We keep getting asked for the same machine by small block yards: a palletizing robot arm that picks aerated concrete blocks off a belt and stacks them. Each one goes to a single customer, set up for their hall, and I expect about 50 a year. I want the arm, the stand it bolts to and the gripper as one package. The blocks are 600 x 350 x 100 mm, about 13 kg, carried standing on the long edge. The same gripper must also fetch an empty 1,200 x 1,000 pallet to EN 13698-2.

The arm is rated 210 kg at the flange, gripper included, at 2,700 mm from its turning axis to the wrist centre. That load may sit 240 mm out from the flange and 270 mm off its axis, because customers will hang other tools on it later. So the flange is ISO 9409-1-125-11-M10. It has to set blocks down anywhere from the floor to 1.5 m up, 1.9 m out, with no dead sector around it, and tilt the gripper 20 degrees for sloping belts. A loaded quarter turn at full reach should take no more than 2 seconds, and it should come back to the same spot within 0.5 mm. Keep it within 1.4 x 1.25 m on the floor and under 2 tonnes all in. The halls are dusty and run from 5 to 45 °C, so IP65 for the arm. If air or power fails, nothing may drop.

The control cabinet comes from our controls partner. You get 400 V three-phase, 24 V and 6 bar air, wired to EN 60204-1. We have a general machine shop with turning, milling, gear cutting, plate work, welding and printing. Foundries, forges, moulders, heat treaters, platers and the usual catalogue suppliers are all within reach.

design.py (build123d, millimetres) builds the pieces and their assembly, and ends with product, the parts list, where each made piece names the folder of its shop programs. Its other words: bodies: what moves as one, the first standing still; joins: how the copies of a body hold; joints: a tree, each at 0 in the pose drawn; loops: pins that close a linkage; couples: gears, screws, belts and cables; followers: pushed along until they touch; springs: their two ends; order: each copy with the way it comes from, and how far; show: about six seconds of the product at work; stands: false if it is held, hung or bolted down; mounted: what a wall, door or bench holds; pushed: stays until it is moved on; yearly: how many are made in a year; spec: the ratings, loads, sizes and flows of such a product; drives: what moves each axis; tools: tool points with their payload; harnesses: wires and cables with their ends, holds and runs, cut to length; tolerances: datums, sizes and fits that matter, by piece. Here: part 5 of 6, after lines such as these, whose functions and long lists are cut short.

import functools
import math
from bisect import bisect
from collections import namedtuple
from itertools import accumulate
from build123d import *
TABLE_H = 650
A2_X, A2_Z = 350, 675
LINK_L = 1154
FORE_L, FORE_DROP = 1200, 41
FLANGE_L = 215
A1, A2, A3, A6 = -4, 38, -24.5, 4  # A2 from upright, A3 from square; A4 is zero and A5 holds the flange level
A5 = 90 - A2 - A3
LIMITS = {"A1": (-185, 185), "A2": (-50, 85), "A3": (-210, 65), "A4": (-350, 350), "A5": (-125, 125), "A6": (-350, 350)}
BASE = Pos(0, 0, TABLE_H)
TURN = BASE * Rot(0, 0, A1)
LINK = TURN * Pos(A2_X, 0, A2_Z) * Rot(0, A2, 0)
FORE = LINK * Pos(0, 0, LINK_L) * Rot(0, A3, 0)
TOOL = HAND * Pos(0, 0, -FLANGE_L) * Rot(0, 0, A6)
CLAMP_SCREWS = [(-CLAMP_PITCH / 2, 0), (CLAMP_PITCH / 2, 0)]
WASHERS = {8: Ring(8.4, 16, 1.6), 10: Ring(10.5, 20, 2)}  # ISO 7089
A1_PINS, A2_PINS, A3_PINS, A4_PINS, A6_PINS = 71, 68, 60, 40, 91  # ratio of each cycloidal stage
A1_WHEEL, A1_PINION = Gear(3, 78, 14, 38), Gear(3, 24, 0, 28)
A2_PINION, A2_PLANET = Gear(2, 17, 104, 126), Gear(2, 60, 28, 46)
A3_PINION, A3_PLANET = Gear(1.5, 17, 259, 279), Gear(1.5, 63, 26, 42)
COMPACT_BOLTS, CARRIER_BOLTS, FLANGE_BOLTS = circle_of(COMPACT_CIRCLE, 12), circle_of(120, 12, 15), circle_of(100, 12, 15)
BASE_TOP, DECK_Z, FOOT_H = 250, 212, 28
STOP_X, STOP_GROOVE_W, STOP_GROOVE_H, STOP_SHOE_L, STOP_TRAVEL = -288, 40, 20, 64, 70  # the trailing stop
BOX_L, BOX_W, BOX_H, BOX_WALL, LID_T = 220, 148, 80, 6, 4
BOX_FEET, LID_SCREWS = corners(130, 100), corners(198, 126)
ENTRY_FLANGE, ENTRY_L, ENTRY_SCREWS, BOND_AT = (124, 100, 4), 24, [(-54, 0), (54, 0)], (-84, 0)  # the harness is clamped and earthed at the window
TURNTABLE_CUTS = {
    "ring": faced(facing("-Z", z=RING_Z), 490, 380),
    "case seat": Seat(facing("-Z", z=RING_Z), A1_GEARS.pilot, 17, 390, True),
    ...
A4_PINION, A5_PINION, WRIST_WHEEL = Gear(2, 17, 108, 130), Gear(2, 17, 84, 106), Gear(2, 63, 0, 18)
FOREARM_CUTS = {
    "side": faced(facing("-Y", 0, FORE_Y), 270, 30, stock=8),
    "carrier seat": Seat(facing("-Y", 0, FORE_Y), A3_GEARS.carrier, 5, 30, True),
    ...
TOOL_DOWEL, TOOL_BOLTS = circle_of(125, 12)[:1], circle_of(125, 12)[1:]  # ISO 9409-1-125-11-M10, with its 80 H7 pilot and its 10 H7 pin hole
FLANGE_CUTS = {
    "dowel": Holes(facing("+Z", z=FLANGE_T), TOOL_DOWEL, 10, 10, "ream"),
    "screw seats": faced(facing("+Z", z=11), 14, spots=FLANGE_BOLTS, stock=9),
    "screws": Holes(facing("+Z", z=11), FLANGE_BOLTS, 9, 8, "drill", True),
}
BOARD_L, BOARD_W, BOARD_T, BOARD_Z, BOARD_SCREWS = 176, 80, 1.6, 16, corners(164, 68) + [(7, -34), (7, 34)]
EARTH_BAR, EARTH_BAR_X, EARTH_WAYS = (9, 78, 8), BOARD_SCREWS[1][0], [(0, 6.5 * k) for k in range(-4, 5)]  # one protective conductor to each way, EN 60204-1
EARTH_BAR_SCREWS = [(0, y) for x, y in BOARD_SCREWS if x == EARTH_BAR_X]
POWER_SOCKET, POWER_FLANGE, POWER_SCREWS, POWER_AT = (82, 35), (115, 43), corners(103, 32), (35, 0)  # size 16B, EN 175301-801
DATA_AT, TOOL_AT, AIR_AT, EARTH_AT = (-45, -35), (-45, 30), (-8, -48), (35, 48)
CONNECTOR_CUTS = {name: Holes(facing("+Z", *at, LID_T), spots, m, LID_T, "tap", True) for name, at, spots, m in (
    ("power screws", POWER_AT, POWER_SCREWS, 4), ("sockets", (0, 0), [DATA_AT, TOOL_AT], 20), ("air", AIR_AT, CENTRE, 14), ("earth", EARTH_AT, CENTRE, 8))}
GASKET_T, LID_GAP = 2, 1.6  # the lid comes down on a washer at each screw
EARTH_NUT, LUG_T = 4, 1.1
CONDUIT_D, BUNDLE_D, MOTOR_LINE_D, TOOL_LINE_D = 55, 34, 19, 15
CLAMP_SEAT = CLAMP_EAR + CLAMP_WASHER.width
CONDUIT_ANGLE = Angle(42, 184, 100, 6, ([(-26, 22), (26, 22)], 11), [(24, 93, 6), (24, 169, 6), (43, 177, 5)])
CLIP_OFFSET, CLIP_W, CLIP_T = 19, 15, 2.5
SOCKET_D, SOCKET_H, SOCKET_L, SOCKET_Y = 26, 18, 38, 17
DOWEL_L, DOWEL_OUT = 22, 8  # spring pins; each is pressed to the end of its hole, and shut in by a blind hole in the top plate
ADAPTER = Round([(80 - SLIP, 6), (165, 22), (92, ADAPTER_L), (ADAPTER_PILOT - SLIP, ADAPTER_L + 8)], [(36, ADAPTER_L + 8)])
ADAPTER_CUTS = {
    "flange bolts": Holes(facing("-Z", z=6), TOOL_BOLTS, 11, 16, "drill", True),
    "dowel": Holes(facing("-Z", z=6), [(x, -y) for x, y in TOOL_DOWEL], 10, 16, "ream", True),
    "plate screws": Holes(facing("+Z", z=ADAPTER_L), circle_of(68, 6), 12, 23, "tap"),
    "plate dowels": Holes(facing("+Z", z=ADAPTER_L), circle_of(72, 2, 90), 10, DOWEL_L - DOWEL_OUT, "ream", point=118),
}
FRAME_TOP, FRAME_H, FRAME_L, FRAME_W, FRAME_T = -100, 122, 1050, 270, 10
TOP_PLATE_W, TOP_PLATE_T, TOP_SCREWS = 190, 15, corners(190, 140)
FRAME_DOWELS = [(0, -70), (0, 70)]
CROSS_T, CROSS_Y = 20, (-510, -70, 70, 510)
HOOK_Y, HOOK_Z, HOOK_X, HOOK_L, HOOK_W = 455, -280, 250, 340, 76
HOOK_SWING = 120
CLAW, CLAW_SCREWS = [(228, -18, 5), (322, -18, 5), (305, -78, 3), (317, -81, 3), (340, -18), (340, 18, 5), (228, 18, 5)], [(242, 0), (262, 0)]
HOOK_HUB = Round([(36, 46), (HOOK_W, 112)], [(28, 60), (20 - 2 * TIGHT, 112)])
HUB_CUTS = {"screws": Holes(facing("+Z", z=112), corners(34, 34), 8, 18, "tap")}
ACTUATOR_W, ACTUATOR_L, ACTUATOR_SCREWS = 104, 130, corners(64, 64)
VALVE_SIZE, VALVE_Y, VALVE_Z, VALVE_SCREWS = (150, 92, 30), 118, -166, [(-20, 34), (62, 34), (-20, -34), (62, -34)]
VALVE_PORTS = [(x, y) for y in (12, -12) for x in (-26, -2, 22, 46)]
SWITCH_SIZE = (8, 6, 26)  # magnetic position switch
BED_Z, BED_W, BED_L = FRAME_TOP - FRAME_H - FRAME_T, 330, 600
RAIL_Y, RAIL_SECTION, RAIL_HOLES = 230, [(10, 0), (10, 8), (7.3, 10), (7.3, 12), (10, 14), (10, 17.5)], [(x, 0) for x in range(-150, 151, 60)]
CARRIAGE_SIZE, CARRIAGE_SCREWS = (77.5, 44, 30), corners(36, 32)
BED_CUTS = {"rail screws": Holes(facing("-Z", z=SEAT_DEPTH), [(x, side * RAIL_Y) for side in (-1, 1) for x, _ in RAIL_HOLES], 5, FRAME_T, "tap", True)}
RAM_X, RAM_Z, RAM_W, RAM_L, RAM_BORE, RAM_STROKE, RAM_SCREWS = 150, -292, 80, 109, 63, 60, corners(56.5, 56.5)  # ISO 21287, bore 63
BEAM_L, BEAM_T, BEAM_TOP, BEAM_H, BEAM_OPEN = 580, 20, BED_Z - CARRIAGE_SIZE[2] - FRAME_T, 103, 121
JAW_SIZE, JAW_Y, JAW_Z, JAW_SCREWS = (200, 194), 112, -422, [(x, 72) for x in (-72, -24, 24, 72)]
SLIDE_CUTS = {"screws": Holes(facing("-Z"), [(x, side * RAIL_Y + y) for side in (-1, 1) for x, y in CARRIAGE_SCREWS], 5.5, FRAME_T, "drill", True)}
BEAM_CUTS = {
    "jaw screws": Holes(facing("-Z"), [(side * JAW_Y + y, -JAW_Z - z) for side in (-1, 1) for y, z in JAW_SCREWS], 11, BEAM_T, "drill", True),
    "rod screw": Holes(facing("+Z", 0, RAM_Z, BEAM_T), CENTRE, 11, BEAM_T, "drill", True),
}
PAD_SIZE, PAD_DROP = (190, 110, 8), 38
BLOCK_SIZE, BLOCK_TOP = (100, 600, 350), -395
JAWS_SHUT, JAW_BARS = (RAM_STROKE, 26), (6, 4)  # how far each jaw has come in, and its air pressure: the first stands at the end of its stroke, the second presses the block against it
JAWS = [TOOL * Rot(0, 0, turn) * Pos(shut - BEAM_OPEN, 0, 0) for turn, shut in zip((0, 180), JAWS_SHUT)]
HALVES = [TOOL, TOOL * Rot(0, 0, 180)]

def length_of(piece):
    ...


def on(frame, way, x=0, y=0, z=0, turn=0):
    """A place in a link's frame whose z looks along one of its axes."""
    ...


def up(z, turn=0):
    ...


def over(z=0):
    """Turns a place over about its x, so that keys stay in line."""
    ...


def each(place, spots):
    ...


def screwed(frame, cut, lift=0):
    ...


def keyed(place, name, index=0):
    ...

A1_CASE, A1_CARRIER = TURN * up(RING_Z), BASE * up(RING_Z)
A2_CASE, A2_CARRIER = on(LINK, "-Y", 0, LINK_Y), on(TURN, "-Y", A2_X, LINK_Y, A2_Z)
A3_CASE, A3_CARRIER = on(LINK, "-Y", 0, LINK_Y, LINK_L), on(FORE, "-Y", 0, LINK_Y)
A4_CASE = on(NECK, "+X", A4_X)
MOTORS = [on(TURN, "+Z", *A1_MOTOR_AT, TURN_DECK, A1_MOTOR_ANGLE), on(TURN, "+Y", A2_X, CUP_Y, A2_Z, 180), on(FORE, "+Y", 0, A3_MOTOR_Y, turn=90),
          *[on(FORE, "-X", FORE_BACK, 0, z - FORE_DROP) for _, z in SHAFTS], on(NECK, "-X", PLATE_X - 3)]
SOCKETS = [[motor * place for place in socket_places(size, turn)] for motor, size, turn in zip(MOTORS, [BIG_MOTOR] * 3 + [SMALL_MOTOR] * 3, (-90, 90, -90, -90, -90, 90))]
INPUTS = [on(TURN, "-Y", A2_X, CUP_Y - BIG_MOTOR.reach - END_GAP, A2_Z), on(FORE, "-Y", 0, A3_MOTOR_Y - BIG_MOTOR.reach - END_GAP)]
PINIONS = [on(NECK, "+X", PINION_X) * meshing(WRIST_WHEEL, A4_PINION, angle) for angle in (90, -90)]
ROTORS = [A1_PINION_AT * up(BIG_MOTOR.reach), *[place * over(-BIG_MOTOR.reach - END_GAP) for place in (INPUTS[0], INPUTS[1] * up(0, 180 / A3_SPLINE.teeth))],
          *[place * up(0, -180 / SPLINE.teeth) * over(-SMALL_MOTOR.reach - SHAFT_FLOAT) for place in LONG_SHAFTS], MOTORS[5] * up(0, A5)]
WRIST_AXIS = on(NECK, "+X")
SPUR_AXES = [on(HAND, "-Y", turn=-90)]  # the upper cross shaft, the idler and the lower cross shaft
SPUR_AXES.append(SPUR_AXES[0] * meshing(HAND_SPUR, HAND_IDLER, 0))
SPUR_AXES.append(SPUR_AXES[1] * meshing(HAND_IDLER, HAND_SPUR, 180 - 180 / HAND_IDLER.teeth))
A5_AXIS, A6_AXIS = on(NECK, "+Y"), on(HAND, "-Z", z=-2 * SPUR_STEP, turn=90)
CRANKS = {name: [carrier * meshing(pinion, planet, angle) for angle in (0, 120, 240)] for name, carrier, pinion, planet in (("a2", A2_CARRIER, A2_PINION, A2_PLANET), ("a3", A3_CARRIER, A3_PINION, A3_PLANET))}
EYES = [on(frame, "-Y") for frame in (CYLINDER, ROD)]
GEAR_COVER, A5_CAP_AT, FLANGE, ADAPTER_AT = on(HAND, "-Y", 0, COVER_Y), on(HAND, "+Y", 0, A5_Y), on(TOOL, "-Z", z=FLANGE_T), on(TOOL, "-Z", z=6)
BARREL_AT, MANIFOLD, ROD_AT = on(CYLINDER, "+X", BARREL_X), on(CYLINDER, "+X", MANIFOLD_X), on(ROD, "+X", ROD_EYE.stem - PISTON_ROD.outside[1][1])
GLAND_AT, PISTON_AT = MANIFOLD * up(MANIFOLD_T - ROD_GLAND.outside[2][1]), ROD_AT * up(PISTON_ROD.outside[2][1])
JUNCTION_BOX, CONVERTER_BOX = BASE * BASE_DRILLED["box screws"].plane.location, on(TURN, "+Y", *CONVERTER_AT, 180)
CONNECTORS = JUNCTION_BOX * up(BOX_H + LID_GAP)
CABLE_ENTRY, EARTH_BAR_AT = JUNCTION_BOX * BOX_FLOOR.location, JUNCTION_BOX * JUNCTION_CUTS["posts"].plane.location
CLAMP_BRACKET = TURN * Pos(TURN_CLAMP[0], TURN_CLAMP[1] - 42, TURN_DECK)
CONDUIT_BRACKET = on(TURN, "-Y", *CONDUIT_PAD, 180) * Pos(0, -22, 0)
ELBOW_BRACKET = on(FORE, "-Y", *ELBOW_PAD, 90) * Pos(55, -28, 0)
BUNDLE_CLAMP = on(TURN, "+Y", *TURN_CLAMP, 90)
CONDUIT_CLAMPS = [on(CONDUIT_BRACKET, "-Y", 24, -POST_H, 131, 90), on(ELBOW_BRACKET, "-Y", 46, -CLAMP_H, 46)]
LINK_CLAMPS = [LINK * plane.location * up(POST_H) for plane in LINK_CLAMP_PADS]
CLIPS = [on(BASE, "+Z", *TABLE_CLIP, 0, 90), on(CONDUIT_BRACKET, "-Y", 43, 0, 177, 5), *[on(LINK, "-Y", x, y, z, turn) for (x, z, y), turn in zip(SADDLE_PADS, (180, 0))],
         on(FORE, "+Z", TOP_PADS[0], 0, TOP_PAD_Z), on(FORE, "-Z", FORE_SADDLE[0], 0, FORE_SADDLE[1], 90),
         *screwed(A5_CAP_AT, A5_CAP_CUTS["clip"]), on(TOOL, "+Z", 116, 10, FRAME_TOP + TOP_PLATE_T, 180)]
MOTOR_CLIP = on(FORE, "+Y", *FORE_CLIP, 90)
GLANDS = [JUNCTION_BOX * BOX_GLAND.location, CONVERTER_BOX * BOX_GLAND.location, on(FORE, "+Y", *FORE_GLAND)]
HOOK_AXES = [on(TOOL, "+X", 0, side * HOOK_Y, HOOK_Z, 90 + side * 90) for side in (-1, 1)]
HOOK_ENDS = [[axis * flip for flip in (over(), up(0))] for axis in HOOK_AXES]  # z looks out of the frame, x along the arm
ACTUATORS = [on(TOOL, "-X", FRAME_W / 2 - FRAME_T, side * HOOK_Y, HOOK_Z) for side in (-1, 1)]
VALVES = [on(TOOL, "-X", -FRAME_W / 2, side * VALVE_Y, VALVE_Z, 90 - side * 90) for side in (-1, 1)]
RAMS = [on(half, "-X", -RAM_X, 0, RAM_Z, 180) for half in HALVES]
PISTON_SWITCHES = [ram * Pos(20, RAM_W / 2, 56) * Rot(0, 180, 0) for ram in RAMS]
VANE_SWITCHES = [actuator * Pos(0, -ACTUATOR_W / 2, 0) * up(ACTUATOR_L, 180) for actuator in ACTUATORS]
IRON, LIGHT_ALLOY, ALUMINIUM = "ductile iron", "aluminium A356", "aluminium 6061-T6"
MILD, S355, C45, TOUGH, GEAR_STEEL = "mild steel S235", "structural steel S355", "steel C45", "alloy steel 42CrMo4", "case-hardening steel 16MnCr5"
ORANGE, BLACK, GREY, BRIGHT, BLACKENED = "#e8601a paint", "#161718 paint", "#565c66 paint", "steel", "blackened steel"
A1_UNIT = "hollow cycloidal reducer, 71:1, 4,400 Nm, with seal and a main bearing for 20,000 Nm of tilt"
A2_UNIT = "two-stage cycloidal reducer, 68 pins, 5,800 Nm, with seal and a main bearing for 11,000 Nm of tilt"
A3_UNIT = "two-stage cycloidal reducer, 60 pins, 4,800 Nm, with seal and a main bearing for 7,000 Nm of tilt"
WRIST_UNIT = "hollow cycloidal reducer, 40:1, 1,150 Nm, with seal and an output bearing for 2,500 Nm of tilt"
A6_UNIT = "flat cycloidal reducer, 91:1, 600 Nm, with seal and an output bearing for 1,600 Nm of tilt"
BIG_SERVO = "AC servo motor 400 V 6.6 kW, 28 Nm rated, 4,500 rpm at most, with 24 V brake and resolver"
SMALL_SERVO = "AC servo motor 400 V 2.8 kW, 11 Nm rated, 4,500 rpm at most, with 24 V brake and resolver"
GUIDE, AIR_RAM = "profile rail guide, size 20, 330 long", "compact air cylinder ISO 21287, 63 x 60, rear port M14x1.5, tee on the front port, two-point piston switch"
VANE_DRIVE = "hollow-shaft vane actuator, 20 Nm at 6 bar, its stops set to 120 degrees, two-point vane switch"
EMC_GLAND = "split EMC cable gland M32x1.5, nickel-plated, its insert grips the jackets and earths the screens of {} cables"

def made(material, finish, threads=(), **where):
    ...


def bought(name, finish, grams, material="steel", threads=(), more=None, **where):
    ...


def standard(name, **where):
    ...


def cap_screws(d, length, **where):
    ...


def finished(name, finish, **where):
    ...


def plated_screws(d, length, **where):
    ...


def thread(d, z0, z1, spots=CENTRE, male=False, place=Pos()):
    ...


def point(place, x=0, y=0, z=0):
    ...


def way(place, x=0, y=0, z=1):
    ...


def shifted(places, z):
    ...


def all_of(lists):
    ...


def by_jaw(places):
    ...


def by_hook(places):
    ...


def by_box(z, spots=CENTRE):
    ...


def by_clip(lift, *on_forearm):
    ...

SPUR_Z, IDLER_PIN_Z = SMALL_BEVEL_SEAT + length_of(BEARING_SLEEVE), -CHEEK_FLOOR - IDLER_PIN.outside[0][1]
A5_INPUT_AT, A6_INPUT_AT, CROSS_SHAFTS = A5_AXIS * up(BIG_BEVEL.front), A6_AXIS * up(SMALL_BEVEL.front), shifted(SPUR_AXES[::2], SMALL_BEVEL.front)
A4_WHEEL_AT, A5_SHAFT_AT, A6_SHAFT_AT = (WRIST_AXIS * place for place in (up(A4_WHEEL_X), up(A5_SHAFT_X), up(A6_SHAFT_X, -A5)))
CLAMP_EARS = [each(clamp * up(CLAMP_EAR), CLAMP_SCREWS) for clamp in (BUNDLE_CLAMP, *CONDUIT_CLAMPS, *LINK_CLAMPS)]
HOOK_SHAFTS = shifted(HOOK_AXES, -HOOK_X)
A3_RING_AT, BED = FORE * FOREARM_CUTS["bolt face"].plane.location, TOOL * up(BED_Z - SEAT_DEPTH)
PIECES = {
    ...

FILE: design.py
    "Box screw": cap_screws(6, 16, **by_box(BOX_WALL - 0.5, BOX_FEET)),
    "Box gasket": made("rubber NBR", "black rubber", **by_box(BOX_H + (LID_GAP - GASKET_T) / 2)),
    "Lid spacer": standard("ISO7089 M6", **by_box(BOX_H, LID_SCREWS)),
    "Connector plate": made(MILD, BLACK, base=CONNECTORS),
    "Box lid": made(MILD, BLACK, turntable=CONVERTER_BOX * up(BOX_H + LID_GAP)),
    "Lid screw": cap_screws(6, 16, **by_box(BOX_H + LID_GAP + LID_T, LID_SCREWS)),
    "Converter board": made("FR4", "green plastic", turntable=CONVERTER_BOX * up(BOARD_Z)),
    "Board screw": cap_screws(4, 10, turntable=each(CONVERTER_BOX * up(BOARD_Z + BOARD_T), BOARD_SCREWS)),
    "Power socket": bought("heavy-duty bulkhead socket, size 16B, modular: 9 poles of 40 A, 15 of 16 A and earth", "#8c9094 paint", 260, "aluminium", base=CONNECTORS * Pos(*POWER_AT, LID_T)),
    "Power socket screw": cap_screws(4, 10, base=screwed(CONNECTORS, CONNECTOR_CUTS["power screws"], 5)),
    "Data socket": bought("M23 panel socket, 17 poles, coded, M20x1.5", "nickel", 60, "brass", thread(20, 0, -12, male=True), base=CONNECTORS * Pos(*DATA_AT, LID_T)),  # the tool lead's plug doesn't enter it
    "Panel socket": bought("M23 panel socket, 12 poles, M20x1.5", "nickel", 60, "brass", thread(20, 0, -12, male=True), base=CONNECTORS * Pos(*TOOL_AT, LID_T)),
    "Air union": bought("push-in bulkhead union for 10 mm hose, M14x1.5", "nickel", 25, "brass", thread(14, 0, -14, male=True), base=screwed(CONNECTORS, CONNECTOR_CUTS["air"])),
    "Earth stud": bought("earth stud M8", "brass", 20, "brass", thread(8, 0, -16, male=True), base=screwed(CONNECTORS, CONNECTOR_CUTS["earth"])),
    "Earth nut": standard("ISO4035 M8", base=[CONNECTORS * Pos(*EARTH_AT) * over(-k * (EARTH_NUT + LUG_T)) for k in range(2)]),
    "Earth bar": bought("brass earth bar, 9 screw terminals for 1 to 10 mm2", "brass", 45, "brass", base=EARTH_BAR_AT),
    "Earth bar screw": cap_screws(4, 16, base=each(EARTH_BAR_AT * up(EARTH_BAR[2]), EARTH_BAR_SCREWS)),
    "Bonding screw": cap_screws(6, 16, base=CABLE_ENTRY * Pos(*BOND_AT, LUG_T)),
    "Cable entry": bought("split EMC cable entry flange, its insert grips the jackets and earths the screens of 7 cables", "aluminium", 260, "aluminium", base=CABLE_ENTRY),
    "Entry screw": cap_screws(6, 20, base=each(CABLE_ENTRY * up(ENTRY_FLANGE[2]), ENTRY_SCREWS)),
    "Tool line gland": bought("cable gland M32x1.5 with a three-hole insert", "black plastic", 30, "PA6", thread(32, 0, -10, male=True), base=GLANDS[0]),
    "Converter gland": bought(EMC_GLAND.format(7), "nickel", 110, "brass", thread(32, 0, -10, male=True), turntable=GLANDS[1]),
    "Forearm gland": bought(EMC_GLAND.format(2), "nickel", 110, "brass", thread(32, 0, -10, male=True), forearm=GLANDS[2]),
    "Clamp bracket": made(MILD, BLACK, turntable=CLAMP_BRACKET),
    "Conduit bracket": made(MILD, BLACK, turntable=CONDUIT_BRACKET),
    "Elbow bracket": made(MILD, BLACK, forearm=ELBOW_BRACKET),
    "Bracket screw": cap_screws(8, 16, turntable=screwed(TURN, TURNTABLE_CUTS["bracket screws"], 6)),
    "Conduit bracket washer": finished("ISO7089 M10", "zinc steel", turntable=screwed(TURN, TURNTABLE_CUTS["conduit screws"], CONDUIT_ANGLE.thick)),
    "Conduit bracket screw": plated_screws(10, 22, turntable=screwed(TURN, TURNTABLE_CUTS["conduit screws"], CONDUIT_ANGLE.thick + WASHERS[10].width)),
    "Elbow bracket screw": cap_screws(8, 20, forearm=screwed(FORE, FOREARM_CUTS["bracket screws"], 6)),
    "Bundle saddle": made("PA12", "black plastic", turntable=BUNDLE_CLAMP * over()),
    "Bundle cap": made("PA12", "black plastic", turntable=BUNDLE_CLAMP),
    "Clamp washer": standard("ISO7089 M6", turntable=CLAMP_EARS[0] + CLAMP_EARS[1], forearm=CLAMP_EARS[2], link_arm=all_of(CLAMP_EARS[3:])),
    "Bundle clamp screw": cap_screws(6, 55, turntable=each(BUNDLE_CLAMP * up(CLAMP_SEAT), CLAMP_SCREWS)),
    "Conduit post": made("PA12", "black plastic", turntable=CONDUIT_CLAMPS[0] * over(), link_arm=[clamp * over() for clamp in LINK_CLAMPS]),
    "Conduit saddle": made("PA12", "black plastic", forearm=CONDUIT_CLAMPS[1] * over()),
    "Conduit cap": made("PA12", "black plastic", turntable=CONDUIT_CLAMPS[0], forearm=CONDUIT_CLAMPS[1], link_arm=LINK_CLAMPS),
    "Conduit post screw": cap_screws(6, 100, turntable=each(CONDUIT_CLAMPS[0] * up(CLAMP_SEAT), CLAMP_SCREWS)),
    "Conduit clamp screw": cap_screws(6, 55, forearm=each(CONDUIT_CLAMPS[1] * up(CLAMP_SEAT), CLAMP_SCREWS)),
    "Link clamp screw": cap_screws(6, 110, link_arm=all_of(each(clamp * up(CLAMP_SEAT), CLAMP_SCREWS) for clamp in LINK_CLAMPS)),
    "Cable clip": bought("P-clip 15, rubber-lined", "zinc steel", 12, **by_clip(0)),
    "Motor cable clip": bought("P-clip 19, rubber-lined", "zinc steel", 15, forearm=MOTOR_CLIP),
    "Clip screw": cap_screws(5, 10, **by_clip(CLIP_T, MOTOR_CLIP)),
    # block clamp
    "Adapter": made(C45, BLACKENED, flange=ADAPTER_AT),
    "Adapter dowel": standard("ISO2338 10x24", flange=screwed(FLANGE, FLANGE_CUTS["dowel"], -9)),
    "Adapter bolt": cap_screws(10, 30, flange=each(ADAPTER_AT * up(ADAPTER.outside[1][1]), TOOL_BOLTS)),
    "Top plate": made(MILD, ORANGE, flange=TOOL * up(FRAME_TOP)),
    "Top plate dowel": bought("slotted spring pin ISO 8752 10 x 22, heavy duty, 70 kN", BLACKENED, 8, "spring steel",
                              flange=screwed(ADAPTER_AT, ADAPTER_CUTS["plate dowels"], DOWEL_OUT - DOWEL_L) + each(TOOL * up(FRAME_TOP + DOWEL_OUT - DOWEL_L), FRAME_DOWELS)),
    "Top plate screw": cap_screws(12, 35, flange=screwed(ADAPTER_AT, ADAPTER_CUTS["plate screws"], TOP_PLATE_T)),
    "Frame screw": cap_screws(12, 35, flange=each(TOOL * up(FRAME_TOP + TOP_PLATE_T), TOP_SCREWS)),
    "Side plate": made(MILD, GREY, flange=[on(half, "+X", FRAME_W / 2 - FRAME_T) for half in HALVES]),
    "Cross bar": made(MILD, GREY, flange=[on(TOOL, "-Y", 0, y + CROSS_T / 2, FRAME_TOP) for y in CROSS_Y]),
    "Clamp bed": made(MILD, GREY, flange=BED),
    "Cylinder hanger": made(MILD, GREY, flange=[on(half, "+X", -RAM_X, 0, RAM_Z) for half in HALVES]),
    "Lead bush": made("PA12", "black plastic", flange=[on(half, "+X", FRAME_W / 2 - FRAME_T - 1.5, 0, VALVE_Z - 18) for half in HALVES]),
    "Guide rail": bought(GUIDE, BRIGHT, 730, flange=[on(TOOL, "-Z", 0, y, BED_Z) for y in (-RAIL_Y, RAIL_Y)]),
    "Rail screw": cap_screws(5, 16, flange=screwed(BED, BED_CUTS["rail screws"], 9)),
    "Carriage": bought(GUIDE, BRIGHT, 300, threads=thread(5, CARRIAGE_SIZE[2], CARRIAGE_SIZE[2] - 7, CARRIAGE_SCREWS), **by_jaw(lambda jaw: [on(jaw, "-Z", 0, y, BED_Z) for y in (-RAIL_Y, RAIL_Y)])),
    "Jaw slide": made(MILD, GREY, **by_jaw(lambda jaw: jaw * up(BEAM_TOP))),
    "Carriage screw": cap_screws(5, 16, **by_jaw(lambda jaw: screwed(jaw * up(BEAM_TOP), SLIDE_CUTS["screws"]))),
    "Jaw beam": made(MILD, GREY, **by_jaw(lambda jaw: on(jaw, "+X", -BEAM_T / 2))),
    "Jaw plate": made(MILD, ORANGE, **by_jaw(lambda jaw: [on(jaw, "+X", BEAM_T / 2, y, JAW_Z) for y in (-JAW_Y, JAW_Y)])),
    "Jaw screw": cap_screws(10, 30, **by_jaw(lambda jaw: screwed(on(jaw, "+X", -BEAM_T / 2), BEAM_CUTS["jaw screws"]))),
    "Jaw pad": made("rubber NR", "black rubber", **by_jaw(lambda jaw: [on(jaw, "+X", BEAM_T / 2 + FRAME_T, y, JAW_Z - PAD_DROP) for y in (-JAW_Y, JAW_Y)])),
    "Air cylinder": bought(AIR_RAM, "aluminium", 1100, "aluminium", thread(8, 0, 15, RAM_SCREWS) + thread(14, RAM_L, RAM_L - 12), flange=RAMS),
    "Air piston": bought(AIR_RAM, BRIGHT, 300, threads=thread(10, 0, 17), **by_jaw(lambda jaw: on(jaw, "-X", -BEAM_T / 2, 0, RAM_Z))),
    "Piston switch": bought(AIR_RAM, "black plastic", 10, "PA6", flange=PISTON_SWITCHES),
    "Cylinder screw": cap_screws(8, 22, flange=all_of(each(ram * over(-FRAME_T), RAM_SCREWS) for ram in RAMS)),
    "Piston screw": cap_screws(10, 35, **by_jaw(lambda jaw: on(jaw, "+X", BEAM_T / 2, 0, RAM_Z))),
    "Check valve": bought("piloted check valve, M14x1.5", "#6a4a9c plastic", 110, "aluminium", thread(14, 0, -10, male=True), flange=shifted(RAMS, RAM_L)),
    "Actuator case": bought(VANE_DRIVE, BLACK, 2400, "aluminium", thread(8, 0, 16, ACTUATOR_SCREWS), flange=ACTUATORS),
    "Actuator vane": bought(VANE_DRIVE, BRIGHT, 700, **{f"hook_{k}": axis * over(FRAME_W / 2 - FRAME_T) for k, axis in enumerate(HOOK_AXES, 1)}),
    "Vane switch": bought(VANE_DRIVE, "black plastic", 10, "PA6", flange=VANE_SWITCHES),
    "Actuator screw": cap_screws(8, 25, flange=all_of(each(actuator * over(-FRAME_T), ACTUATOR_SCREWS) for actuator in ACTUATORS)),
    "Hook bush": bought("flanged sintered bush 25 x 32 x 13", "bronze", 20, "bronze", flange=shifted(all_of(HOOK_ENDS), FRAME_W / 2 - FRAME_T)),
    "Hook shaft": made(C45, BLACKENED, hook_1=HOOK_SHAFTS[0], hook_2=HOOK_SHAFTS[1]),
    "Vane key": bought("parallel key DIN6885-3 A 8 x 5 x 20", BRIGHT, 6, hook_1=keyed(HOOK_SHAFTS[0], "Hook shaft", 1), hook_2=keyed(HOOK_SHAFTS[1], "Hook shaft", 1)),
    "Hub key": bought("parallel key DIN6885 A 6 x 6 x 18", BRIGHT, 5, **by_hook(lambda end: [keyed(end * up(-HOOK_X), "Hook shaft", 2)])),
    "Hook hub": made(ALUMINIUM, GREY, **by_hook(lambda end: [end * up(HOOK_X - length_of(HOOK_HUB))])),
    "Hook arm": made(MILD, ORANGE, **by_hook(lambda end: [end * up(HOOK_X)])),
    "Hook screw": cap_screws(8, 25, **by_hook(lambda end: each(end * up(HOOK_X + FRAME_T), HUB_CUTS["screws"].spots))),
    "Hook claw": made(MILD, GREY, **{f"hook_{k}": [ends[k - 1] * up(z) for z in (-HOOK_X, HOOK_X - FRAME_T)] for k, ends in enumerate(HOOK_ENDS, 1)}),
    "Claw screw": cap_screws(8, 20, **by_hook(lambda end: each(end * over(HOOK_X - FRAME_T), CLAW_SCREWS))),
    "Valve block": bought("IO-Link valve block, 24 V 3 W: two 5/2 solenoid valves, four exhaust throttles, a regulator, a pressure switch and two double switch inputs",
                          "black plastic", 750, "aluminium", thread(8, 0, 12, VALVE_SCREWS), flange=VALVES),
    "Valve screw": cap_screws(8, 20, flange=all_of(each(valve * over(-FRAME_T), VALVE_SCREWS) for valve in VALVES)),
    "Block": bought("aerated concrete block 600 x 350 x 100", "#cfc8b8 paint", 12600, "concrete", more={"prop": True}, flange=JAWS[0] * Pos(BEAM_T / 2 + FRAME_T + PAD_SIZE[2], 0, BLOCK_TOP)),
}


def places(name):
    return [place for _, place in PIECES[name][1]]


def copies(name, k=0, n=1):
    """The copies of a piece; with n, share k of n equal shares."""
    count = len(places(name)) // n
    return [f"{name}-{i + 1}" for i in range(k * count, (k + 1) * count)]


# ================================================================ joins, joints and drives
def join(first, second, how):
    """Joins two lists of copies in turn; the shorter list is spread evenly over the longer."""
    first, second = (copies(side) if isinstance(side, str) else side for side in (first, second))
    count = max(len(first), len(second))
    return [[first[i * len(first) // count], second[i * len(second) // count], how] for i in range(count)]


def numbered(name, *numbers):
    return [f"{name}-{k}" for k in numbers]


WELDED = [
    ("Table leg", "Table foot"), ("Table leg", "Table top"), ("Stop nose", "Stop lug"), ("Barrel plug", "Barrel"), ("Manifold", "Barrel"), ("Spline stub", "Long shaft"),
    (copies("Long rail") * 2, numbered("Table leg", 1, 4, 1, 4, 2, 3, 2, 3)), (copies("Short rail")[:4] * 2, numbered("Table leg", 1, 2, 1, 2, 4, 3, 4, 3)),
    (copies("Short rail")[4:] * 2, copies("Long rail")[2:]), (copies("Short rail")[2:] + copies("Long rail")[2:], "Table top"),
    (copies("Cross bar") * 2, "Side plate"), ("Side plate", "Clamp bed"), ("Cylinder hanger", "Clamp bed"), ("Jaw beam", "Jaw slide"),
]
PRESSED = [
    ("Pinion seal", "Bearing plate"), ("Neck seal", "Wrist neck"), ("Crank pin", "Link arm"),
    ("Stop post", "Stop shoe"), ("A1 pinion", ["Big motor rotor-1"]), (["Big coupling-1", "A3 coupling-1"], copies("Big motor rotor")[1:]),
    ("Big coupling", "A2 input shaft"), (["A1 shaft seal-1", "A2 shaft seal-1"], "Turntable"), ("A3 shaft seal", "Forearm"), ("A6 shaft seal", "Bearing plate"),
    ("A3 bearing inner ring", "A3 input shaft"), (numbered("Spline coupling", 1, 3) + ["Small coupling-1"], "Small motor rotor"),
    (numbered("Spline coupling", 2, 4), ["A4 pinion-1", "A5 pinion-1"]), ("Pinion bearing outer ring", "Bearing plate"), ("Pinion bearing inner ring", ["A4 pinion-1", "A5 pinion-1"]),
    ("Pinion front bearing outer ring", "Bearing plate"), ("Pinion front bearing inner ring", ["A4 pinion-1", "A5 pinion-1"]),
    ("Bevel bearing outer ring", "Bearing cartridge"), ("Bevel bearing inner ring", "A5 shaft"),
    (["Wrist reducer input-2"], "A5 input shaft"), ("A5 wheel", "A5 shaft"), ("Cartridge bearing outer ring", "Bearing cartridge"), ("Cartridge bearing inner ring", "A5 shaft"),
    ("Big bevel", ["A5 shaft-1", "A5 input shaft-1"]), ("Neck bearing outer ring", "Wrist neck"),
    ("Needle bearing", ["A5 shaft-1", "A5 shaft-1", "Idler-1"]), ("Small bevel", ["A6 shaft-1", *copies("Cross shaft"), "A6 input shaft-1"]), ("Spur wheel", "Cross shaft"),
    ("Bearing sleeve", "Swing frame"), ("Sleeve bearing outer ring", "Bearing sleeve"), ("Sleeve bearing inner ring", "Cross shaft"), ("Idler pin", "Swing frame"),
    ("Eye bearing outer ring", ["Rear eye-1", "Rod eye-1"]), ("Eye bearing inner ring", ["Pivot pin-1", "Crank pin-1"]),
    ("A3 carrier dowel", "A3 reducer carrier"), ("Top plate dowel", ["Adapter-1", "Adapter-1", "Cross bar-2", "Cross bar-3"]),
    ("Adapter dowel", "Tool flange"), ("Hook bush", numbered("Side plate", 2, 1, 2, 1)), ("Hook hub", "Hook shaft"),
]
JOINS = [*all_of(join(*pair, "weld") for pair in WELDED), *all_of(join(*pair, "press") for pair in PRESSED),
         *join("Jaw pad", "Jaw plate", "glue"), *join("Lead bush", "Side plate", "glue"), *join("Stop cushion", ["Base-1", "Stop cover-1"], "glue"), *join("End buffer", "Buffer stud", "glue"),
         *join(["A4 wheel-1", "A6 input shaft-1"], ["Wrist reducer input-1", "A6 reducer input-1"], "glue"),  # keyed, and slid in to the shoulder with oil-proof retaining compound: no anvil reaches these inputs
         *join("Tube liner", "Cable tube", "snap")]


def hinge(name, parent, place, moves=None, **more):
    return {"name": name, "type": "hinge", "on": parent, "moves": moves or name, "at": point(place), "axis": way(place), **more}


def axis(name, parent, moves, place, pose):
    return hinge(name, parent, place, moves, range=[limit - pose for limit in LIMITS[name]])


def couple(follows, drive, ratio, first, second, unit=False):
    return {"follows": follows, "drive": drive, "ratio": ratio, "between": [first, second], **({"unit": True} if unit else {})}

JOINTS = [
    axis("A1", "base", "turntable", A1_CASE, A1), axis("A2", "turntable", "link arm", A2_CASE * over(), A2), axis("A3", "link arm", "forearm", A3_CASE * over(), A3),
    axis("A4", "forearm", "neck", A4_CASE, 0), axis("A5", "neck", "swing frame", A5_AXIS, A5), axis("A6", "swing frame", "flange", TOOL, A6),
    hinge("a1 input", "turntable", A1_CASE), hinge("a1 rotor", "turntable", ROTORS[0]),
    *[hinge(f"{name} crank {k}", parent, place) for name, parent in (("a2", "turntable"), ("a3", "forearm")) for k, place in enumerate(CRANKS[name], 1)],
    hinge("a2 rotor", "turntable", INPUTS[0]), hinge("a3 rotor", "forearm", INPUTS[1]),
    hinge("a4 input", "forearm", A4_CASE), hinge("a4 rotor", "forearm", PINIONS[0]),
    hinge("a5 input", "neck", A5_INPUT_AT), hinge("a5 shaft", "forearm", A5_SHAFT_AT), hinge("a5 rotor", "forearm", PINIONS[1]),
    hinge("a6 input", "swing frame", A6_INPUT_AT), *[hinge(name, "swing frame", place * up(SPUR_Z)) for name, place in zip(("upper cross", "idler", "lower cross"), SPUR_AXES)],
    hinge("a6 rotor", "forearm", A6_SHAFT_AT),
    {"name": "trailing stop", "type": "slide", "on": "base", "moves": "trailing stop", "at": point(BASE, STOP_X, 0, BASE_TOP), "axis": [0, 1, 0], "range": [-STOP_TRAVEL, STOP_TRAVEL]},
    hinge("cylinder", "turntable", EYES[0], range=[-28, 5]),
    {"name": "rod", "type": "slide", "on": "cylinder", "moves": "rod", "at": point(GLAND_AT), "axis": way(GLAND_AT), "range": [-88, 180]},
    *[{"name": f"jaw {k}", "type": "slide", "on": "flange", "moves": f"jaw {k}", "at": point(jaw, z=BED_Z), "axis": way(jaw, -1, 0, 0), "range": [0, shut]}  # 0 is shut on the block; with no block, jaw 2 runs on to its full stroke
      for k, (jaw, shut) in enumerate(zip(JAWS, JAWS_SHUT), 1)],
    *[hinge(f"hook {k}", "flange", ends[k - 1], range=[0, HOOK_SWING]) for k, ends in enumerate(HOOK_ENDS, 1)],
]
COUPLES = [
    couple("a1 input", "A1", A1_PINS, "A1 reducer input-1", "A1 reducer carrier-1", True), couple("a1 rotor", "a1 input", -A1_WHEEL.teeth / A1_PINION.teeth, "A1 pinion-1", "A1 wheel-1"),
    *all_of([couple(f"a{n} crank 1", f"A{n}", pins, f"A{n} reducer crank-1", f"A{n} reducer case-1", True),
             couple(f"a{n} rotor", f"a{n} crank 1", -planet.teeth / pinion.teeth, f"A{n} input shaft-1", f"A{n} reducer crank-1"),
             *[couple(f"a{n} crank {k}", f"a{n} rotor", -pinion.teeth / planet.teeth, f"A{n} reducer crank-{k}", f"A{n} input shaft-1") for k in (2, 3)]]
            for n, pins, pinion, planet in ((2, -A2_PINS, A2_PINION, A2_PLANET), (3, A3_PINS, A3_PINION, A3_PLANET))),
    couple("a4 input", "A4", -A4_PINS, "Wrist reducer input-1", "Wrist reducer carrier-1", True), couple("a4 rotor", "a4 input", -WRIST_WHEEL.teeth / A4_PINION.teeth, "A4 pinion-1", "A4 wheel-1"),
    couple("a5 input", "A5", A4_PINS, "Wrist reducer input-2", "Wrist reducer case-2", True), couple("a5 shaft", "a5 input", 1, "Big bevel-1", "Big bevel-2"),
    couple("a5 rotor", "a5 shaft", -WRIST_WHEEL.teeth / A5_PINION.teeth, "A5 pinion-1", "A5 wheel-1"),
    couple("a6 input", "A6", A6_PINS, "A6 reducer input-1", "A6 reducer carrier-1", True), couple("lower cross", "a6 input", -1, "Small bevel-3", "Small bevel-4"),
    couple("idler", "lower cross", -1, "Idler-1", "Spur wheel-2"), couple("upper cross", "idler", -1, "Spur wheel-1", "Idler-1"), couple("a6 rotor", "upper cross", 1, "Small bevel-1", "Small bevel-2"),
]
RATINGS = {"A1": (4400, 11000, 105), "A2": (5800, 14000, 107), "A3": (4800, 11000, 114), "A4": (1150, 2700, 179), "A5": (1150, 2700, 173), "A6": (600, 1300, 242)}  # N m, N m, degrees a second
DRIVES = [
    *[{"joint": name, "by": [f"{size} motor {part}-{k % 3 + 1}" for part in ("stator", "rotor")], "rated": rated, "peak": peak, "speed": speed, "brake": True, **({"with": f"A{k}"} if k > 3 else {})}
      for k, (name, (rated, peak, speed)) in enumerate(RATINGS.items()) for size in ["Big" if k < 3 else "Small"]],
    *[{"joint": f"jaw {k}", "by": [f"Air cylinder-{k}", f"Air piston-{k}"], "rated": round(0.85 * push), "peak": round(push), "speed": 150}
      for k, bar in enumerate(JAW_BARS, 1) for push in [bar / 10 * math.pi * RAM_BORE ** 2 / 4]],
    *[{"joint": f"hook {k}", "by": [f"Actuator case-{k}", f"Actuator vane-{k}"], "rated": 16, "peak": 20, "speed": 90} for k in (1, 2)],
]


def reach(seconds, a1, radius, height, a4=0, a6=0, tilt=0):
    out, rise, fore = radius - A2_X, height + BLOCK_SIZE[2] - BLOCK_TOP + FLANGE_L - TABLE_H - A2_Z, math.hypot(FORE_L, FORE_DROP)
    span = math.hypot(out, rise)
    a2 = 90 - math.degrees(math.atan2(rise, out) + math.acos((LINK_L ** 2 + span ** 2 - fore ** 2) / (2 * LINK_L * span))) - A2
    a3 = 90 - math.degrees(math.atan2(FORE_DROP, FORE_L) + math.acos((LINK_L ** 2 + fore ** 2 - span ** 2) / (2 * LINK_L * fore))) - A3
    angles = {"A1": a1, "A2": a2, "A3": a3, "A4": a4, "A5": tilt - a2 - a3, "A6": a6}
    return {"move": {name: round(angle, 2) for name, angle in angles.items()}, "seconds": seconds}


SHOW = [
    reach(1.1, 0, 1700, 1450), reach(1.3, -45, 1600, 1500, 25, 45, -20), reach(1.5, -85, 1900, 400, a6=90), reach(1, -85, 1900, 2, a6=90),
    {"move": {f"jaw {k}": shut for k, shut in enumerate(JAWS_SHUT, 1)}, "seconds": 0.6}, {"move": {"hook 1": HOOK_SWING, "hook 2": HOOK_SWING}, "seconds": 1.3},
]


# ================================================================ order of assembly
GROUPS = []


def put(names, travel=0, k=0, n=1, along=None):
    """A step for share k of n of the pieces named: they come along the first one's own z, from -z if the travel is negative."""
    names = [names] if isinstance(names, str) else names
    step = {"put": all_of(copies(name, k, n) for name in names)}
    along = along or places(names[0])[k * len(places(names[0])) // n]
    return {**step, "from": way(along, z=travel), "travel": abs(travel)} if travel else step


def one_by_one(name, travel, n):
    return [put(name, travel, k, n) for k in range(n)]


def led(name, travel, onward, k=0, n=1):
    """A step for pieces that start in a tight place: they are led in from onward, then go home along their axis."""
    step = put(name, travel, k, n)
    return {"put": step["put"], "path": [[travel * v for v in step["from"]], onward]}


def group(name, along, travel, *steps):
    """Builds the steps aside, and gives the step that puts them in as one."""
    GROUPS.append({"group": name, "steps": list(steps)})
    return {"put": ["@" + name], "from": way(along, z=travel), "travel": abs(travel)}


def unit(name):
    return [piece for piece, (entry, _) in PIECES.items() if entry.get("bought") == name]


def rings(name):
    return [f"{name} bearing outer ring", f"{name} bearing inner ring"]


def servo(number, travel, *fittings):
    """A motor with its O-ring and what goes on its shaft, then its screws."""
    size, name, k = ("Big", BIG_SERVO, number - 1) if number < 4 else ("Small", SMALL_SERVO, number - 4)
    return [group(f"A{number} drive", MOTORS[number - 1], travel, put(unit(name), 0, k, 3), put(f"{size} motor ring", -60, k, 3), *fittings), put(f"{size} motor screw", 45, k, 3)]


def wrist_pinion(k):
    """Both bearings and the coupling are pressed on while the pinion's toothed end stands on the press table, so no force goes through the balls."""
    pinion = group(f"wrist pinion {k + 1}", PINIONS[k], 130, put(f"A{k + 4} pinion"), put(rings("Pinion front"), -90, k, 2))
    return [pinion, put(rings("Pinion"), -45, k, 2), put("Pinion circlip", -30, k, 2), put("Pinion key", 12, k, 2), put("Spline coupling", 40, 2 * k + 1, 4)]


def long_shaft(k):
    """It is led in through its motor's seat, and a hand in the hatch starts it in the pinion's coupling."""
    shaft = group(f"long shaft {k + 1}", WRIST_AXIS, -960, put("Long shaft", 0, k, 2), *[put("Spline stub", -20, stub, 4) for stub in (2 * k, 2 * k + 1)])
    return [shaft, *servo(k + 4, 80, put("Spline coupling", 50, 2 * k, 4))]


def cross_set(k):
    """Bearings and spur wheel are pressed on while the shaft's other end is backed up."""
    shaft = group(f"cross shaft {k + 1}", CROSS_SHAFTS[k], -110, put("Cross shaft", 0, k, 2), put("Small bevel shim", -30, k + 1, 4), put("Bevel key", 10, k + 1, 4), put("Small bevel", -30, k + 1, 4),
                  put(rings("Sleeve"), 90, 2 * k, 4))
    sleeve = group(f"cross set {k + 1}", CROSS_SHAFTS[k], 110, put("Bearing sleeve", 0, k, 2), shaft, put("Sleeve shim", 35, k, 2), put(rings("Sleeve"), 35, 2 * k + 1, 4), put("Spur key", 10, k, 2))
    return [sleeve, put("Spur wheel", 30, k, 2)]


def buffers(k):
    return [put("Buffer stud", 50, k, 2), put("End buffer", 40, k, 2), put("Buffer screw", 110, k, 2)]


def gauge_holder(k):
    return [put("Gauge holder", 20, k, 3), put("Holder screw", 25, k, 3)]


def jaw(k):
    slide = group(f"jaw {k + 1}", JAWS[k], -60, put("Jaw slide", 0, k, 2), put("Jaw beam", -20, k, 2, JAWS[k]))
    return [put(unit(AIR_RAM), 120, k, 2), put("Cylinder screw", 30, k, 2), slide, put("Carriage screw", 280, k, 2), put("Piston screw", 45, k, 2),
            put("Jaw plate", 20, k, 2), put("Jaw screw", 40, k, 2), put("Jaw pad", 20, k, 2)]


def hook(k):
    shaft = group(f"hook shaft {k + 1}", HOOK_AXES[k], -520, put("Hook shaft", 0, k, 2), put("Vane key", 10, k, 2))
    return [put(unit(VANE_DRIVE), 20, k, 2), put("Actuator screw", 35, k, 2), shaft,
            *[put(name, travel, end, 4) for end in (2 * k, 2 * k + 1) for name, travel in (("Hook bush", 140), ("Hub key", 12), ("Hook hub", 130), ("Hook arm", 20), ("Hook screw", 35))],
            put("Hook claw", 20, 2 * k, 4), put("Hook claw", -20, 2 * k + 1, 4), *[put("Claw screw", 30, end, 4) for end in (2 * k, 2 * k + 1)]]


A5_SET = group("A5 shaft", WRIST_AXIS, 380, put("A5 shaft"), put("Needle bearing", -30, 0, 3), put("Needle bearing", 30, 1, 3), put(rings("Bevel"), -330),
               put("Bevel shim", -30, 0, 2), put("A5 shaft key", 10, 0, 2), put("Big bevel", -40, 0, 2))
A6_SET = group("A6 shaft", WRIST_AXIS, 420, put("A6 shaft"), put("Thrust bearing", -30), put("Small bevel shim", -30, 0, 4), put("Bevel key", 10, 0, 4), put("Small bevel", -30, 0, 4))
WRIST = group(
    "wrist", WRIST_AXIS, 1000, put("Wrist neck"), put("Neck seal", -40), put(rings("Neck"), -30),
    group("cartridge", WRIST_AXIS, -240, put("Bearing cartridge"), A5_SET, put(rings("Cartridge"), -180), put("A5 shaft circlip", -170), A6_SET),
    put(unit(WRIST_UNIT), -220, 0, 2), put("Wrist case ring", -160, 0, 3), put("A4 carrier bolt", 100), group("A4 wheel", WRIST_AXIS, -180, put("A4 wheel"), put("Reducer key", 10, 0, 2)),
    put("A5 wheel key", 10), put("A5 wheel", -60), put("Rear thrust bearing", -40), put("A6 shaft circlip", -40), put("A6 shaft key", 10, 0, 2), put("Gear housing", -150),
    *[led("A4 case bolt", 45, [150 * v for v in way(A4_CASE, *spot, 0)], k, 12) for k, spot in enumerate(COMPACT_BOLTS)],
    group("bearing plate", WRIST_AXIS, -100, put("Bearing plate"), put("Pinion seal", 40), put("A6 shaft seal", 20), *wrist_pinion(0), *wrist_pinion(1)),
    put("Bearing plate screw", 70), *servo(6, 80, put("Small coupling", 50)))
CAROUSEL = group(
    "carousel", BASE, 60, put("Turntable"), put("A1 shaft seal", 100),
    group("A1 gearing", TURN, -100, put(unit(A1_UNIT)), put("A1 case ring", 40), put("A1 wheel", 40), put("A1 wheel screw", 60)), put("A1 case bolt", 130),
    group("stop lug", TURN, -40, put("Stop lug"), put("Stop nose", 50)), put("Notch plate", -40), put("Stop lug bolt", 150),
    group("base", BASE, -260, put("Base"), put("Cable tube", 20), put("Carrier ring", 230, 0, 3), put("Stop cushion", 30, 0, 2), put("Stop shoe", 30), put("Stop post", 30)),
    put("A1 carrier bolt", 80), led("Stop cover", 25, [-200, 0, 0]), put("Stop cushion", 30, 1, 2), put("Stop cover screw", 50), put("Tube liner", 260))
COUNTERBALANCE = group(
    "counterbalance", EYES[0], 200, put("Barrel"), put("Barrel plug", -20), put("Manifold", 30), put("Breather", 20),
    group("piston", ROD_AT, -260, put("Piston rod"), put("Piston ring", 40), put("Piston", 40), put("Piston guide", 40), put("Piston seal", 30)),
    group("gland", GLAND_AT, 240, put("Rod gland"), put("Gland ring", -20), put("Rod seal", 40), put("Rod wiper", 20)), put("Gland screw", 50), put("Bellows", 200),
    group("rod eye", GLAND_AT, 40, put("Rod eye"), put(rings("Eye"), 40, 1, 2), *one_by_one("Eye spacer", 20, 2)),
    group("rear eye", GLAND_AT, -40, put("Rear eye"), put(rings("Eye"), 50, 0, 2)),
    put("Accumulator", 20), put("Manometer", 20), put("Charging valve", 20), put("Bleed plug", 20), put("Bursting plug", 20))
CLAMP = group(
    "block clamp", TOOL, -100, put("Clamp bed"), put("Side plate", 20, along=TOOL), put("Cross bar", 140, along=TOOL), put("Cylinder hanger", -20, along=TOOL), put("Top plate dowel", 20, 1, 2),
    put("Guide rail", 40), put("Rail screw", 130), *[put("Carriage", -160, k, 2, on(JAWS[k], "+X")) for k in (0, 1)], *jaw(0), *jaw(1), put("Check valve", 20, 0, 2), put("Check valve", 20, 1, 2), put("Lead bush", 20, 0, 2), put("Lead bush", 20, 1, 2), put("Valve block", 30), put("Valve screw", 30), *hook(0), *hook(1))
STEPS = [
    put("Table foot"), put("Table leg", 40), put("Long rail", 520, along=BASE), put("Short rail", 520, along=BASE), put("Table top", 40), put(["Base pin", "Sword pin"], 40), put("Base pin screw", 50),
    CAROUSEL, put("Base washer", 20), put("Base bolt", 70), put("Clamp bracket", 20), put("Bracket screw", 25), put("Bundle saddle", -20), *servo(1, 80, put("A1 pinion", -40)),
    put("A2 shaft seal", 30), *buffers(0), *gauge_holder(0),
    group("link arm", A2_CASE, 60, put("Link arm"),
          group("A2 gearing", A2_CASE, -70, put(unit(A2_UNIT)), put("A2 case ring", 50), put("Carrier ring", -20, 1, 3)), put("A2 case bolt", 60),
          group("A3 gearing", A3_CASE, -70, put(unit(A3_UNIT)), put("A3 case ring", 50), put("Carrier ring", -20, 2, 3), put("A3 carrier dowel", -30)), put("A3 case bolt", 60)),
    put("A2 carrier bolt", 80), *servo(2, 220, put("Big coupling", 90), group("A2 input", INPUTS[0], 60, put("A2 input shaft"), put("Input key", 15))),
    put("Pivot pin", 60), {**COUNTERBALANCE, "turn": {"at": point(EYES[0]), "axis": way(EYES[0]), "angle": 16}}, put("Pivot washer", 30), put("Pivot screw", 140),
    put("Crank pin", 130), put("Pin plate", 50), put("Pin plate screw", 30), put("Crank pin screw", 30),
    group("forearm", A3_CASE, -60, put("Forearm"), *one_by_one("Forearm plug", 20, 6), put("A3 shaft seal", 30), *buffers(1)),
    group("A3 input", INPUTS[1], -360, put("A3 input shaft"), put(rings("A3"), 160), put("A3 circlip", 150)),
    put("A3 clamp ring", 200), put("A3 carrier bolt", 250), *servo(3, 110, put("A3 coupling", 60)),
    WRIST, put("Wrist bolt", 190), *long_shaft(0), *long_shaft(1),
    put("Swing frame", -220), *cross_set(0), *cross_set(1), put("Idler pin", 40), group("idler", SPUR_AXES[1], 40, put("Idler"), put("Needle bearing", 20, 2, 3)), put("Idler circlip", 10),
    put("Gear cover", 30), put("Gear cover screw", 40),
    group("A5 gearing", A5_AXIS, 100, put(unit(WRIST_UNIT), 0, 1, 2), put("Wrist case ring", -30, 1, 3),
          group("A5 input", A5_AXIS, -70, put("A5 input shaft"), put("Reducer key", 10, 1, 2), put("Bevel shim", -40, 1, 2), put("A5 shaft key", 10, 1, 2), put("Big bevel", -40, 1, 2))),
    put("A5 carrier bolt", 100), put("A5 cap", 40), put("A5 case washer", 40), put("A5 case bolt", 65),
    group("A6 gearing", A6_AXIS, 60, put(unit(A6_UNIT)), put("Wrist case ring", -20, 2, 3),
          group("A6 input", A6_AXIS, -40, put("A6 input shaft"), put("A6 shaft key", 10, 1, 2), put("Small bevel shim", -30, 3, 4), put("Bevel key", 10, 3, 4), put("Small bevel", -30, 3, 4))),
    put("A6 case bolt", 35), put("Tool flange", 20), put("Flange screw", 35), *one_by_one("Oil plug", 20, 12),
    *gauge_holder(1), *gauge_holder(2), *one_by_one("Zeroing cartridge", 45, 6),
    put("Junction box", 20), put("Converter box", 20), *one_by_one("Box screw", 100, 2), put("Earth bar", 80), put("Earth bar screw", 80), put("Converter board", 80), put("Board screw", 80),
    *[put(f"{name} gland", 20) for name in ("Tool line", "Converter", "Forearm")],
    put("Conduit bracket", 20), put("Conduit bracket washer", 20), put("Conduit bracket screw", 30), put("Elbow bracket", 20), put("Elbow bracket screw", 30),
    *[put("Conduit post", -travel, k, 3) for k, travel in enumerate((20, 180, 180))], put("Conduit saddle", -20),
    put("Adapter dowel", 20), put("Adapter", 30), put("Adapter bolt", 40), put("Top plate dowel", 20, 0, 2), put("Top plate", -20), put("Top plate screw", 45), CLAMP, put("Frame screw", 40),
    put("Cable entry", 110), put("Entry screw", 100), put("Bonding screw", 100),
    put("Bundle cap", 20), *[put("Conduit cap", travel, k, 4) for k, travel in enumerate((20, 20, 100, 100))],
    *[put("Clamp washer", travel, k, 5) for k, travel in enumerate((20, 20, 20, 100, 100))], led("Bundle clamp screw", 70, [0, 0, 420]),
    put("Conduit post screw", 115), put("Conduit clamp screw", 60), put("Link clamp screw", 190), *one_by_one("Hatch cover", 20, 3), *one_by_one("Hatch screw", 20, 3),
    *one_by_one("Cable clip", 20, 8), put("Motor cable clip", 20), *one_by_one("Clip screw", 20, 9),
    *one_by_one("Box gasket", 20, 2), *one_by_one("Lid spacer", 20, 2),
    group("connectors", CONNECTORS, 40, put("Connector plate"), put("Power socket", 20), put("Power socket screw", 20), put(["Data socket", "Panel socket"], 20), put("Air union", 20),
          put("Earth stud", 25), *one_by_one("Earth nut", 25, 2)),
    put("Box lid", 20), *one_by_one("Lid screw", 25, 2), put("Block", -200),
]


# ================================================================ wiring
def end(copy, by, place, z=0, out=1, **more):
    """A wire end or plug on a copy; it leaves along the place's z."""
    return {"on": copy, "by": by, "at": point(place, z=z), "out": way(place, z=out), "row": way(place, 1, 0, 0), **more}


def held(copy, place, x=0, z=0):
    return {"by": copy, "at": point(place, x, 0, z), "along": way(place, 0, 1, 0)}


def clipped(number):
    return held(f"Cable clip-{number}", CLIPS[number - 1], CLIP_OFFSET, CLIP_T + TOOL_LINE_D / 2)


def gland(name):
    return {"by": f"{name}-1", "at": point(places(name)[0], z=9), "along": way(places(name)[0])}


def breakout(frame, at, along):
    return {"at": point(frame, *at), "along": way(frame, *along)}


def via(frame, *spots):
    return [point(frame, *spot) for spot in spots]


def covered(cover, *run):
    return {"via": list(run), "cover": cover}


def cable(kind, first, last, nets, amps, first_pins=None):
    """A cable whose cores take the pins in turn; colours to DIN 47100."""
    colours = ("white", "brown", "green", "yellow", "grey", "pink", "blue", "red")
    return {"kind": kind, "from": first, "to": last, "cores": [[net, str(first_pins[k] if first_pins else k + 1), str(k + 1), colours[k], amps] for k, net in enumerate(nets)]}


def motor_cores(k):
    """Net, pin in the junction box, pin at the motor, size, colour and current of each core of a motor's cable."""
    size, amps, brake = *MOTOR_FEEDS[k > 3][:2], (k + 1) // 2
    return [*[(f"M{k}_{phase}", f"power.{3 * k - 3 + i}", pin, size, colour, amps) for i, (phase, pin, colour) in enumerate(zip("UVW", (1, 2, 6), ("brown", "black", "grey")), 1)],
            ("PE", f"earth {k}.1", 3, size, "green-yellow", 0), (f"BRAKE{brake}", f"power.{18 + brake}", 4, 0.5, "red", 1), (f"BRAKE{brake}_0V", f"power.{21 + brake}", 5, 0.5, "blue", 1)]


def motor_cable(k):
    size, _, d = MOTOR_FEEDS[k > 3]
    return {"kind": f"6x{size} screened robot cable 600 V, for 360 degrees of torsion a metre", "d": d, "from": "jackets", "to": f"m{k}",
            "cores": [[net, str(6 * k - 6 + pin), str(pin), f"{colour} {mm2} mm2", amps] for net, _, pin, mm2, colour, amps in motor_cores(k)]}


def motor_tails(k):
    """A motor cable's cores in the junction box, beyond the end of its jacket."""
    return [[net, terminal, f"jackets.{6 * k - 6 + pin}", f"{mm2} mm2 flex 600 V {colour}", amps] for net, terminal, pin, mm2, colour, amps in motor_cores(k)]


def earth_way(number):
    return end("Earth bar-1", "ferrule", on(EARTH_BAR_AT, "-X", -EARTH_BAR[0] / 2, EARTH_WAYS[number - 1][1], EARTH_BAR[2] / 2), mm2=10)


def earth_lead(name, number, length, last):
    """A protective conductor from a way of the earth bar to a terminal of its own."""
    return {"name": name, "after": "Bonding screw-1", "ends": {"bar": earth_way(number), "terminal": last}, "runs": [["bar", length, "terminal"]], "wires": [["PE", "bar.1", "terminal.1", "4 mm2 flex green-yellow"]]}


def hose(first, last, d=6):
    return {"kind": f"grey PU hose {d}x{d - 2}", "d": d, "from": first, "to": last}


def port(k, name, by="fitting", **more):
    spot = VALVE_PORTS[("piston", "shut", "supply", "swing", "open", "coils", "vane", "back").index(name)]
    return end(f"Valve block-{k}", by, VALVES[k - 1] * Pos(*spot), -FRAME_T - 4, -1, **more)


def air_line(k, name, last, length, *points, first=None):
    return {"name": f"Air {name} {k}", "after": "Claw screw-8", "ends": {"valve": first or port(k, name), "drive": last}, "runs": [["valve", length, *points, "drive"]], "cables": [hose("valve", "drive")]}


def switch_lead(k, name, place, length, *points):
    return {"name": f"{name.title()} lead {k}", "after": "Claw screw-8", "runs": [["valve", length, *points, "switch"]],
            "ends": {"valve": port(k, name, "M8 4", keyed="by label"), "switch": end(f"{name.title()} switch-{k}", "lead", place * Pos(0, SWITCH_SIZE[1] / 2, 0))},
            "cables": [cable("4x0.14 cable", "valve", "switch", [f"{name.upper()}{k}_{net}" for net in ("24V", "OPEN", "0V", "HOLDING")], 0.02)]}


MOTOR_FEEDS = ((4, 13, 13), (1, 5.5, 9))  # mm2, amps and cable diameter of the big and the small motors
MOTOR_SOCKETS = copies("Big motor socket") + copies("Small motor socket")
ARM_HARNESS = {
    "name": "Arm", "after": "Conduit saddle-1",
    "ends": {
        "power": end("Power socket-1", "screw", CONNECTORS * Pos(*POWER_AT), 0, -1, amps=40, pins={str(k + 1): point(CONNECTORS, POWER_AT[0] - 31.5 + 9 * (k // 3), 11 * (k % 3 - 1)) for k in range(24)}),
        **{f"earth {k}": earth_way(k + 1) for k in range(1, 7)},
        "jackets": {"by": "strip", **breakout(CABLE_ENTRY, (0, 0, 18), (0, 0, 1))},
        "data": end("Data socket-1", "solder", CONNECTORS * Pos(*DATA_AT), LID_T - 12, -1, pitch=3, keyed="17 poles, coded"),
        **{f"{kind}{k + 1}": end(MOTOR_SOCKETS[2 * k + i], plug, on(pair[i], "+X", SOCKET_L, 0, SOCKET_H), fitted_in_place=True, keyed="by lead length and label")
           for k, pair in enumerate(SOCKETS) for i, (kind, plug) in enumerate((("m", "M23 6"), ("r", "M23 12")))},
        **{f"j{k}": {"board": "Converter board-1", "ref": f"J{k}", "fitted_in_place": True, "keyed": "by lead length and label"} for k in range(1, 8)},
    },
    "holds": {
        "box": breakout(CABLE_ENTRY, (0, 0, 8), (0, 0, -1)), "base": {"by": "Cable entry-1", **breakout(CABLE_ENTRY, (0, 0, -10), (0, 0, -1))}, "deck": held("Bundle saddle-1", BUNDLE_CLAMP),
        "hub": breakout(BUNDLE_CLAMP, (0, 26, 0), (0, 1, 0)), "at m1": breakout(TURN, (-150, 262, 540), (1, 0, 0)), "at m2": breakout(TURN, (145, 410, 670), (1, 0, 0)),
        "converter": gland("Converter gland"), "board": breakout(CONVERTER_BOX, (-95, 0, 52), (1, 0, 0)), "clip": held("Motor cable clip-1", MOTOR_CLIP, CLIP_OFFSET, CLIP_T + MOTOR_LINE_D / 2),
        "post": held("Conduit post-1", CONDUIT_CLAMPS[0]), "elbow": held("Conduit saddle-1", CONDUIT_CLAMPS[1]),
        "shoulder": held("Conduit post-2", LINK_CLAMPS[0]), "link": held("Conduit post-3", LINK_CLAMPS[1]),
        "arm": breakout(FORE, (280, 215, 70), (0, 0, -1)), "at m3": breakout(FORE, (140, 185, -113), (-1, 0, 0)), "rear": breakout(FORE, (-165, 128, -128), (-1, 0, 0.45)),
        "forearm": gland("Forearm gland"), "at m6": breakout(FORE, (390, 60, -FORE_DROP), (1, 0, 0)),
    },
    "runs": [
        ["power", 150, "jackets"], *[[f"earth {k}", 105, *via(JUNCTION_BOX, (22, EARTH_WAYS[k][1] / 2, 52)), "jackets"] for k in range(1, 7)], ["jackets", 10, "box"], ["data", 150, "box"],
        covered("braid", "box", 18, "base", 1950, *via(BASE, (-290, 25, 62), (-200, 160, 25), (-20, 255, 20), (170, 190, 20), (240, 30, 20), (185, -100, 20), (70, -85, 38), (6, -12, 130), (0, 0, 250), (0, 0, 540)),
                *via(TURN, (-35, 0, 626)), "deck", 26, "hub"),  # the loop in the base winds up and shares the turn of A1 with the upright stretch
        covered("braid", "hub", 425, *via(TURN, (-250, 70, 635), (-260, 200, 570)), "at m1", 385, *via(TURN, (30, 330, 570)), "at m2"),
        covered("braid", "hub", 118, "converter", 26, "board"),
        *[["board", length, f"j{k}"] for k, length in enumerate((115, 115, 155, 155, 185, 185, 82), 1)],
        covered("conduit 42", "hub", 1110, *via(TURN, (-285, 36, 632), (-425, 24, 540), (-510, -170, 515), (-420, -350, 515), (-270, -375, 500)), "post",
                1015, *via(TURN, (60, -372, 480), (170, -345, 450), (280, -305, 500)), *via(LINK, (40, -285, 60), (20, -285, 200)), "shoulder", 222, "link",
                1104, *via(LINK, (0, -278, 980), (0, -300, 1124)), *via(FORE, (70, -400, 36), (210, -390, 110)), "elbow", 435, *via(FORE, (330, 100, 152)), "arm"),  # the elbow loop is as full as the whole range of A3 needs
        covered("braid", "arm", 257, "at m3"), covered("braid", "arm", 170, "forearm", 100, "at m6"),
        covered("braid", "arm", 545, *via(FORE, (220, 165, -90), (60, 145, -140)), "clip", 57, "rear"),
        *[covered("braid", hold, length, f"{kind}{k}") for k, (hold, *lengths) in enumerate((("at m1", 150, 115), ("at m2", 139, 140), ("at m3", 170, 198), ("rear", 245, 212), ("rear", 127, 130), ("at m6", 87, 87)), 1)
          for kind, length in zip("mr", lengths)],
    ],
    "wires": all_of(motor_tails(k) for k in range(1, 7)),
    "cables": [*[motor_cable(k) for k in range(1, 7)],
               *[cable("8x0.14 screened robot cable", f"j{k}", f"r{k}", (f"EXC{k}", "GND", f"SIN{k}_P", f"SIN{k}_N", f"COS{k}_P", f"COS{k}_N", f"TEMP{k}_IN", "GND"), 0.05) for k in range(1, 7)],
               cable("4x0.25 screened robot cable", "data", "j7", ("+24V", "GND", "BUS_A", "BUS_B"), 0.3)],
}
EARTH_LEADS = [
    earth_lead("Base earth", 1, 190, {**end("Bonding screw-1", "ring M6", on(CABLE_ENTRY, "-Y", *BOND_AT)), "row": way(CABLE_ENTRY)}),
    earth_lead("Supply earth", 8, 150, end("Power socket-1", "screw", CONNECTORS * Pos(POWER_AT[0] + 38, 0), 0, -1, amps=40)),
    earth_lead("Plate earth", 9, 150, {**end("Earth stud-1", "ring M8", on(CONNECTORS, "-X", *EARTH_AT, -EARTH_NUT)), "row": way(CONNECTORS, z=-1)}),
]
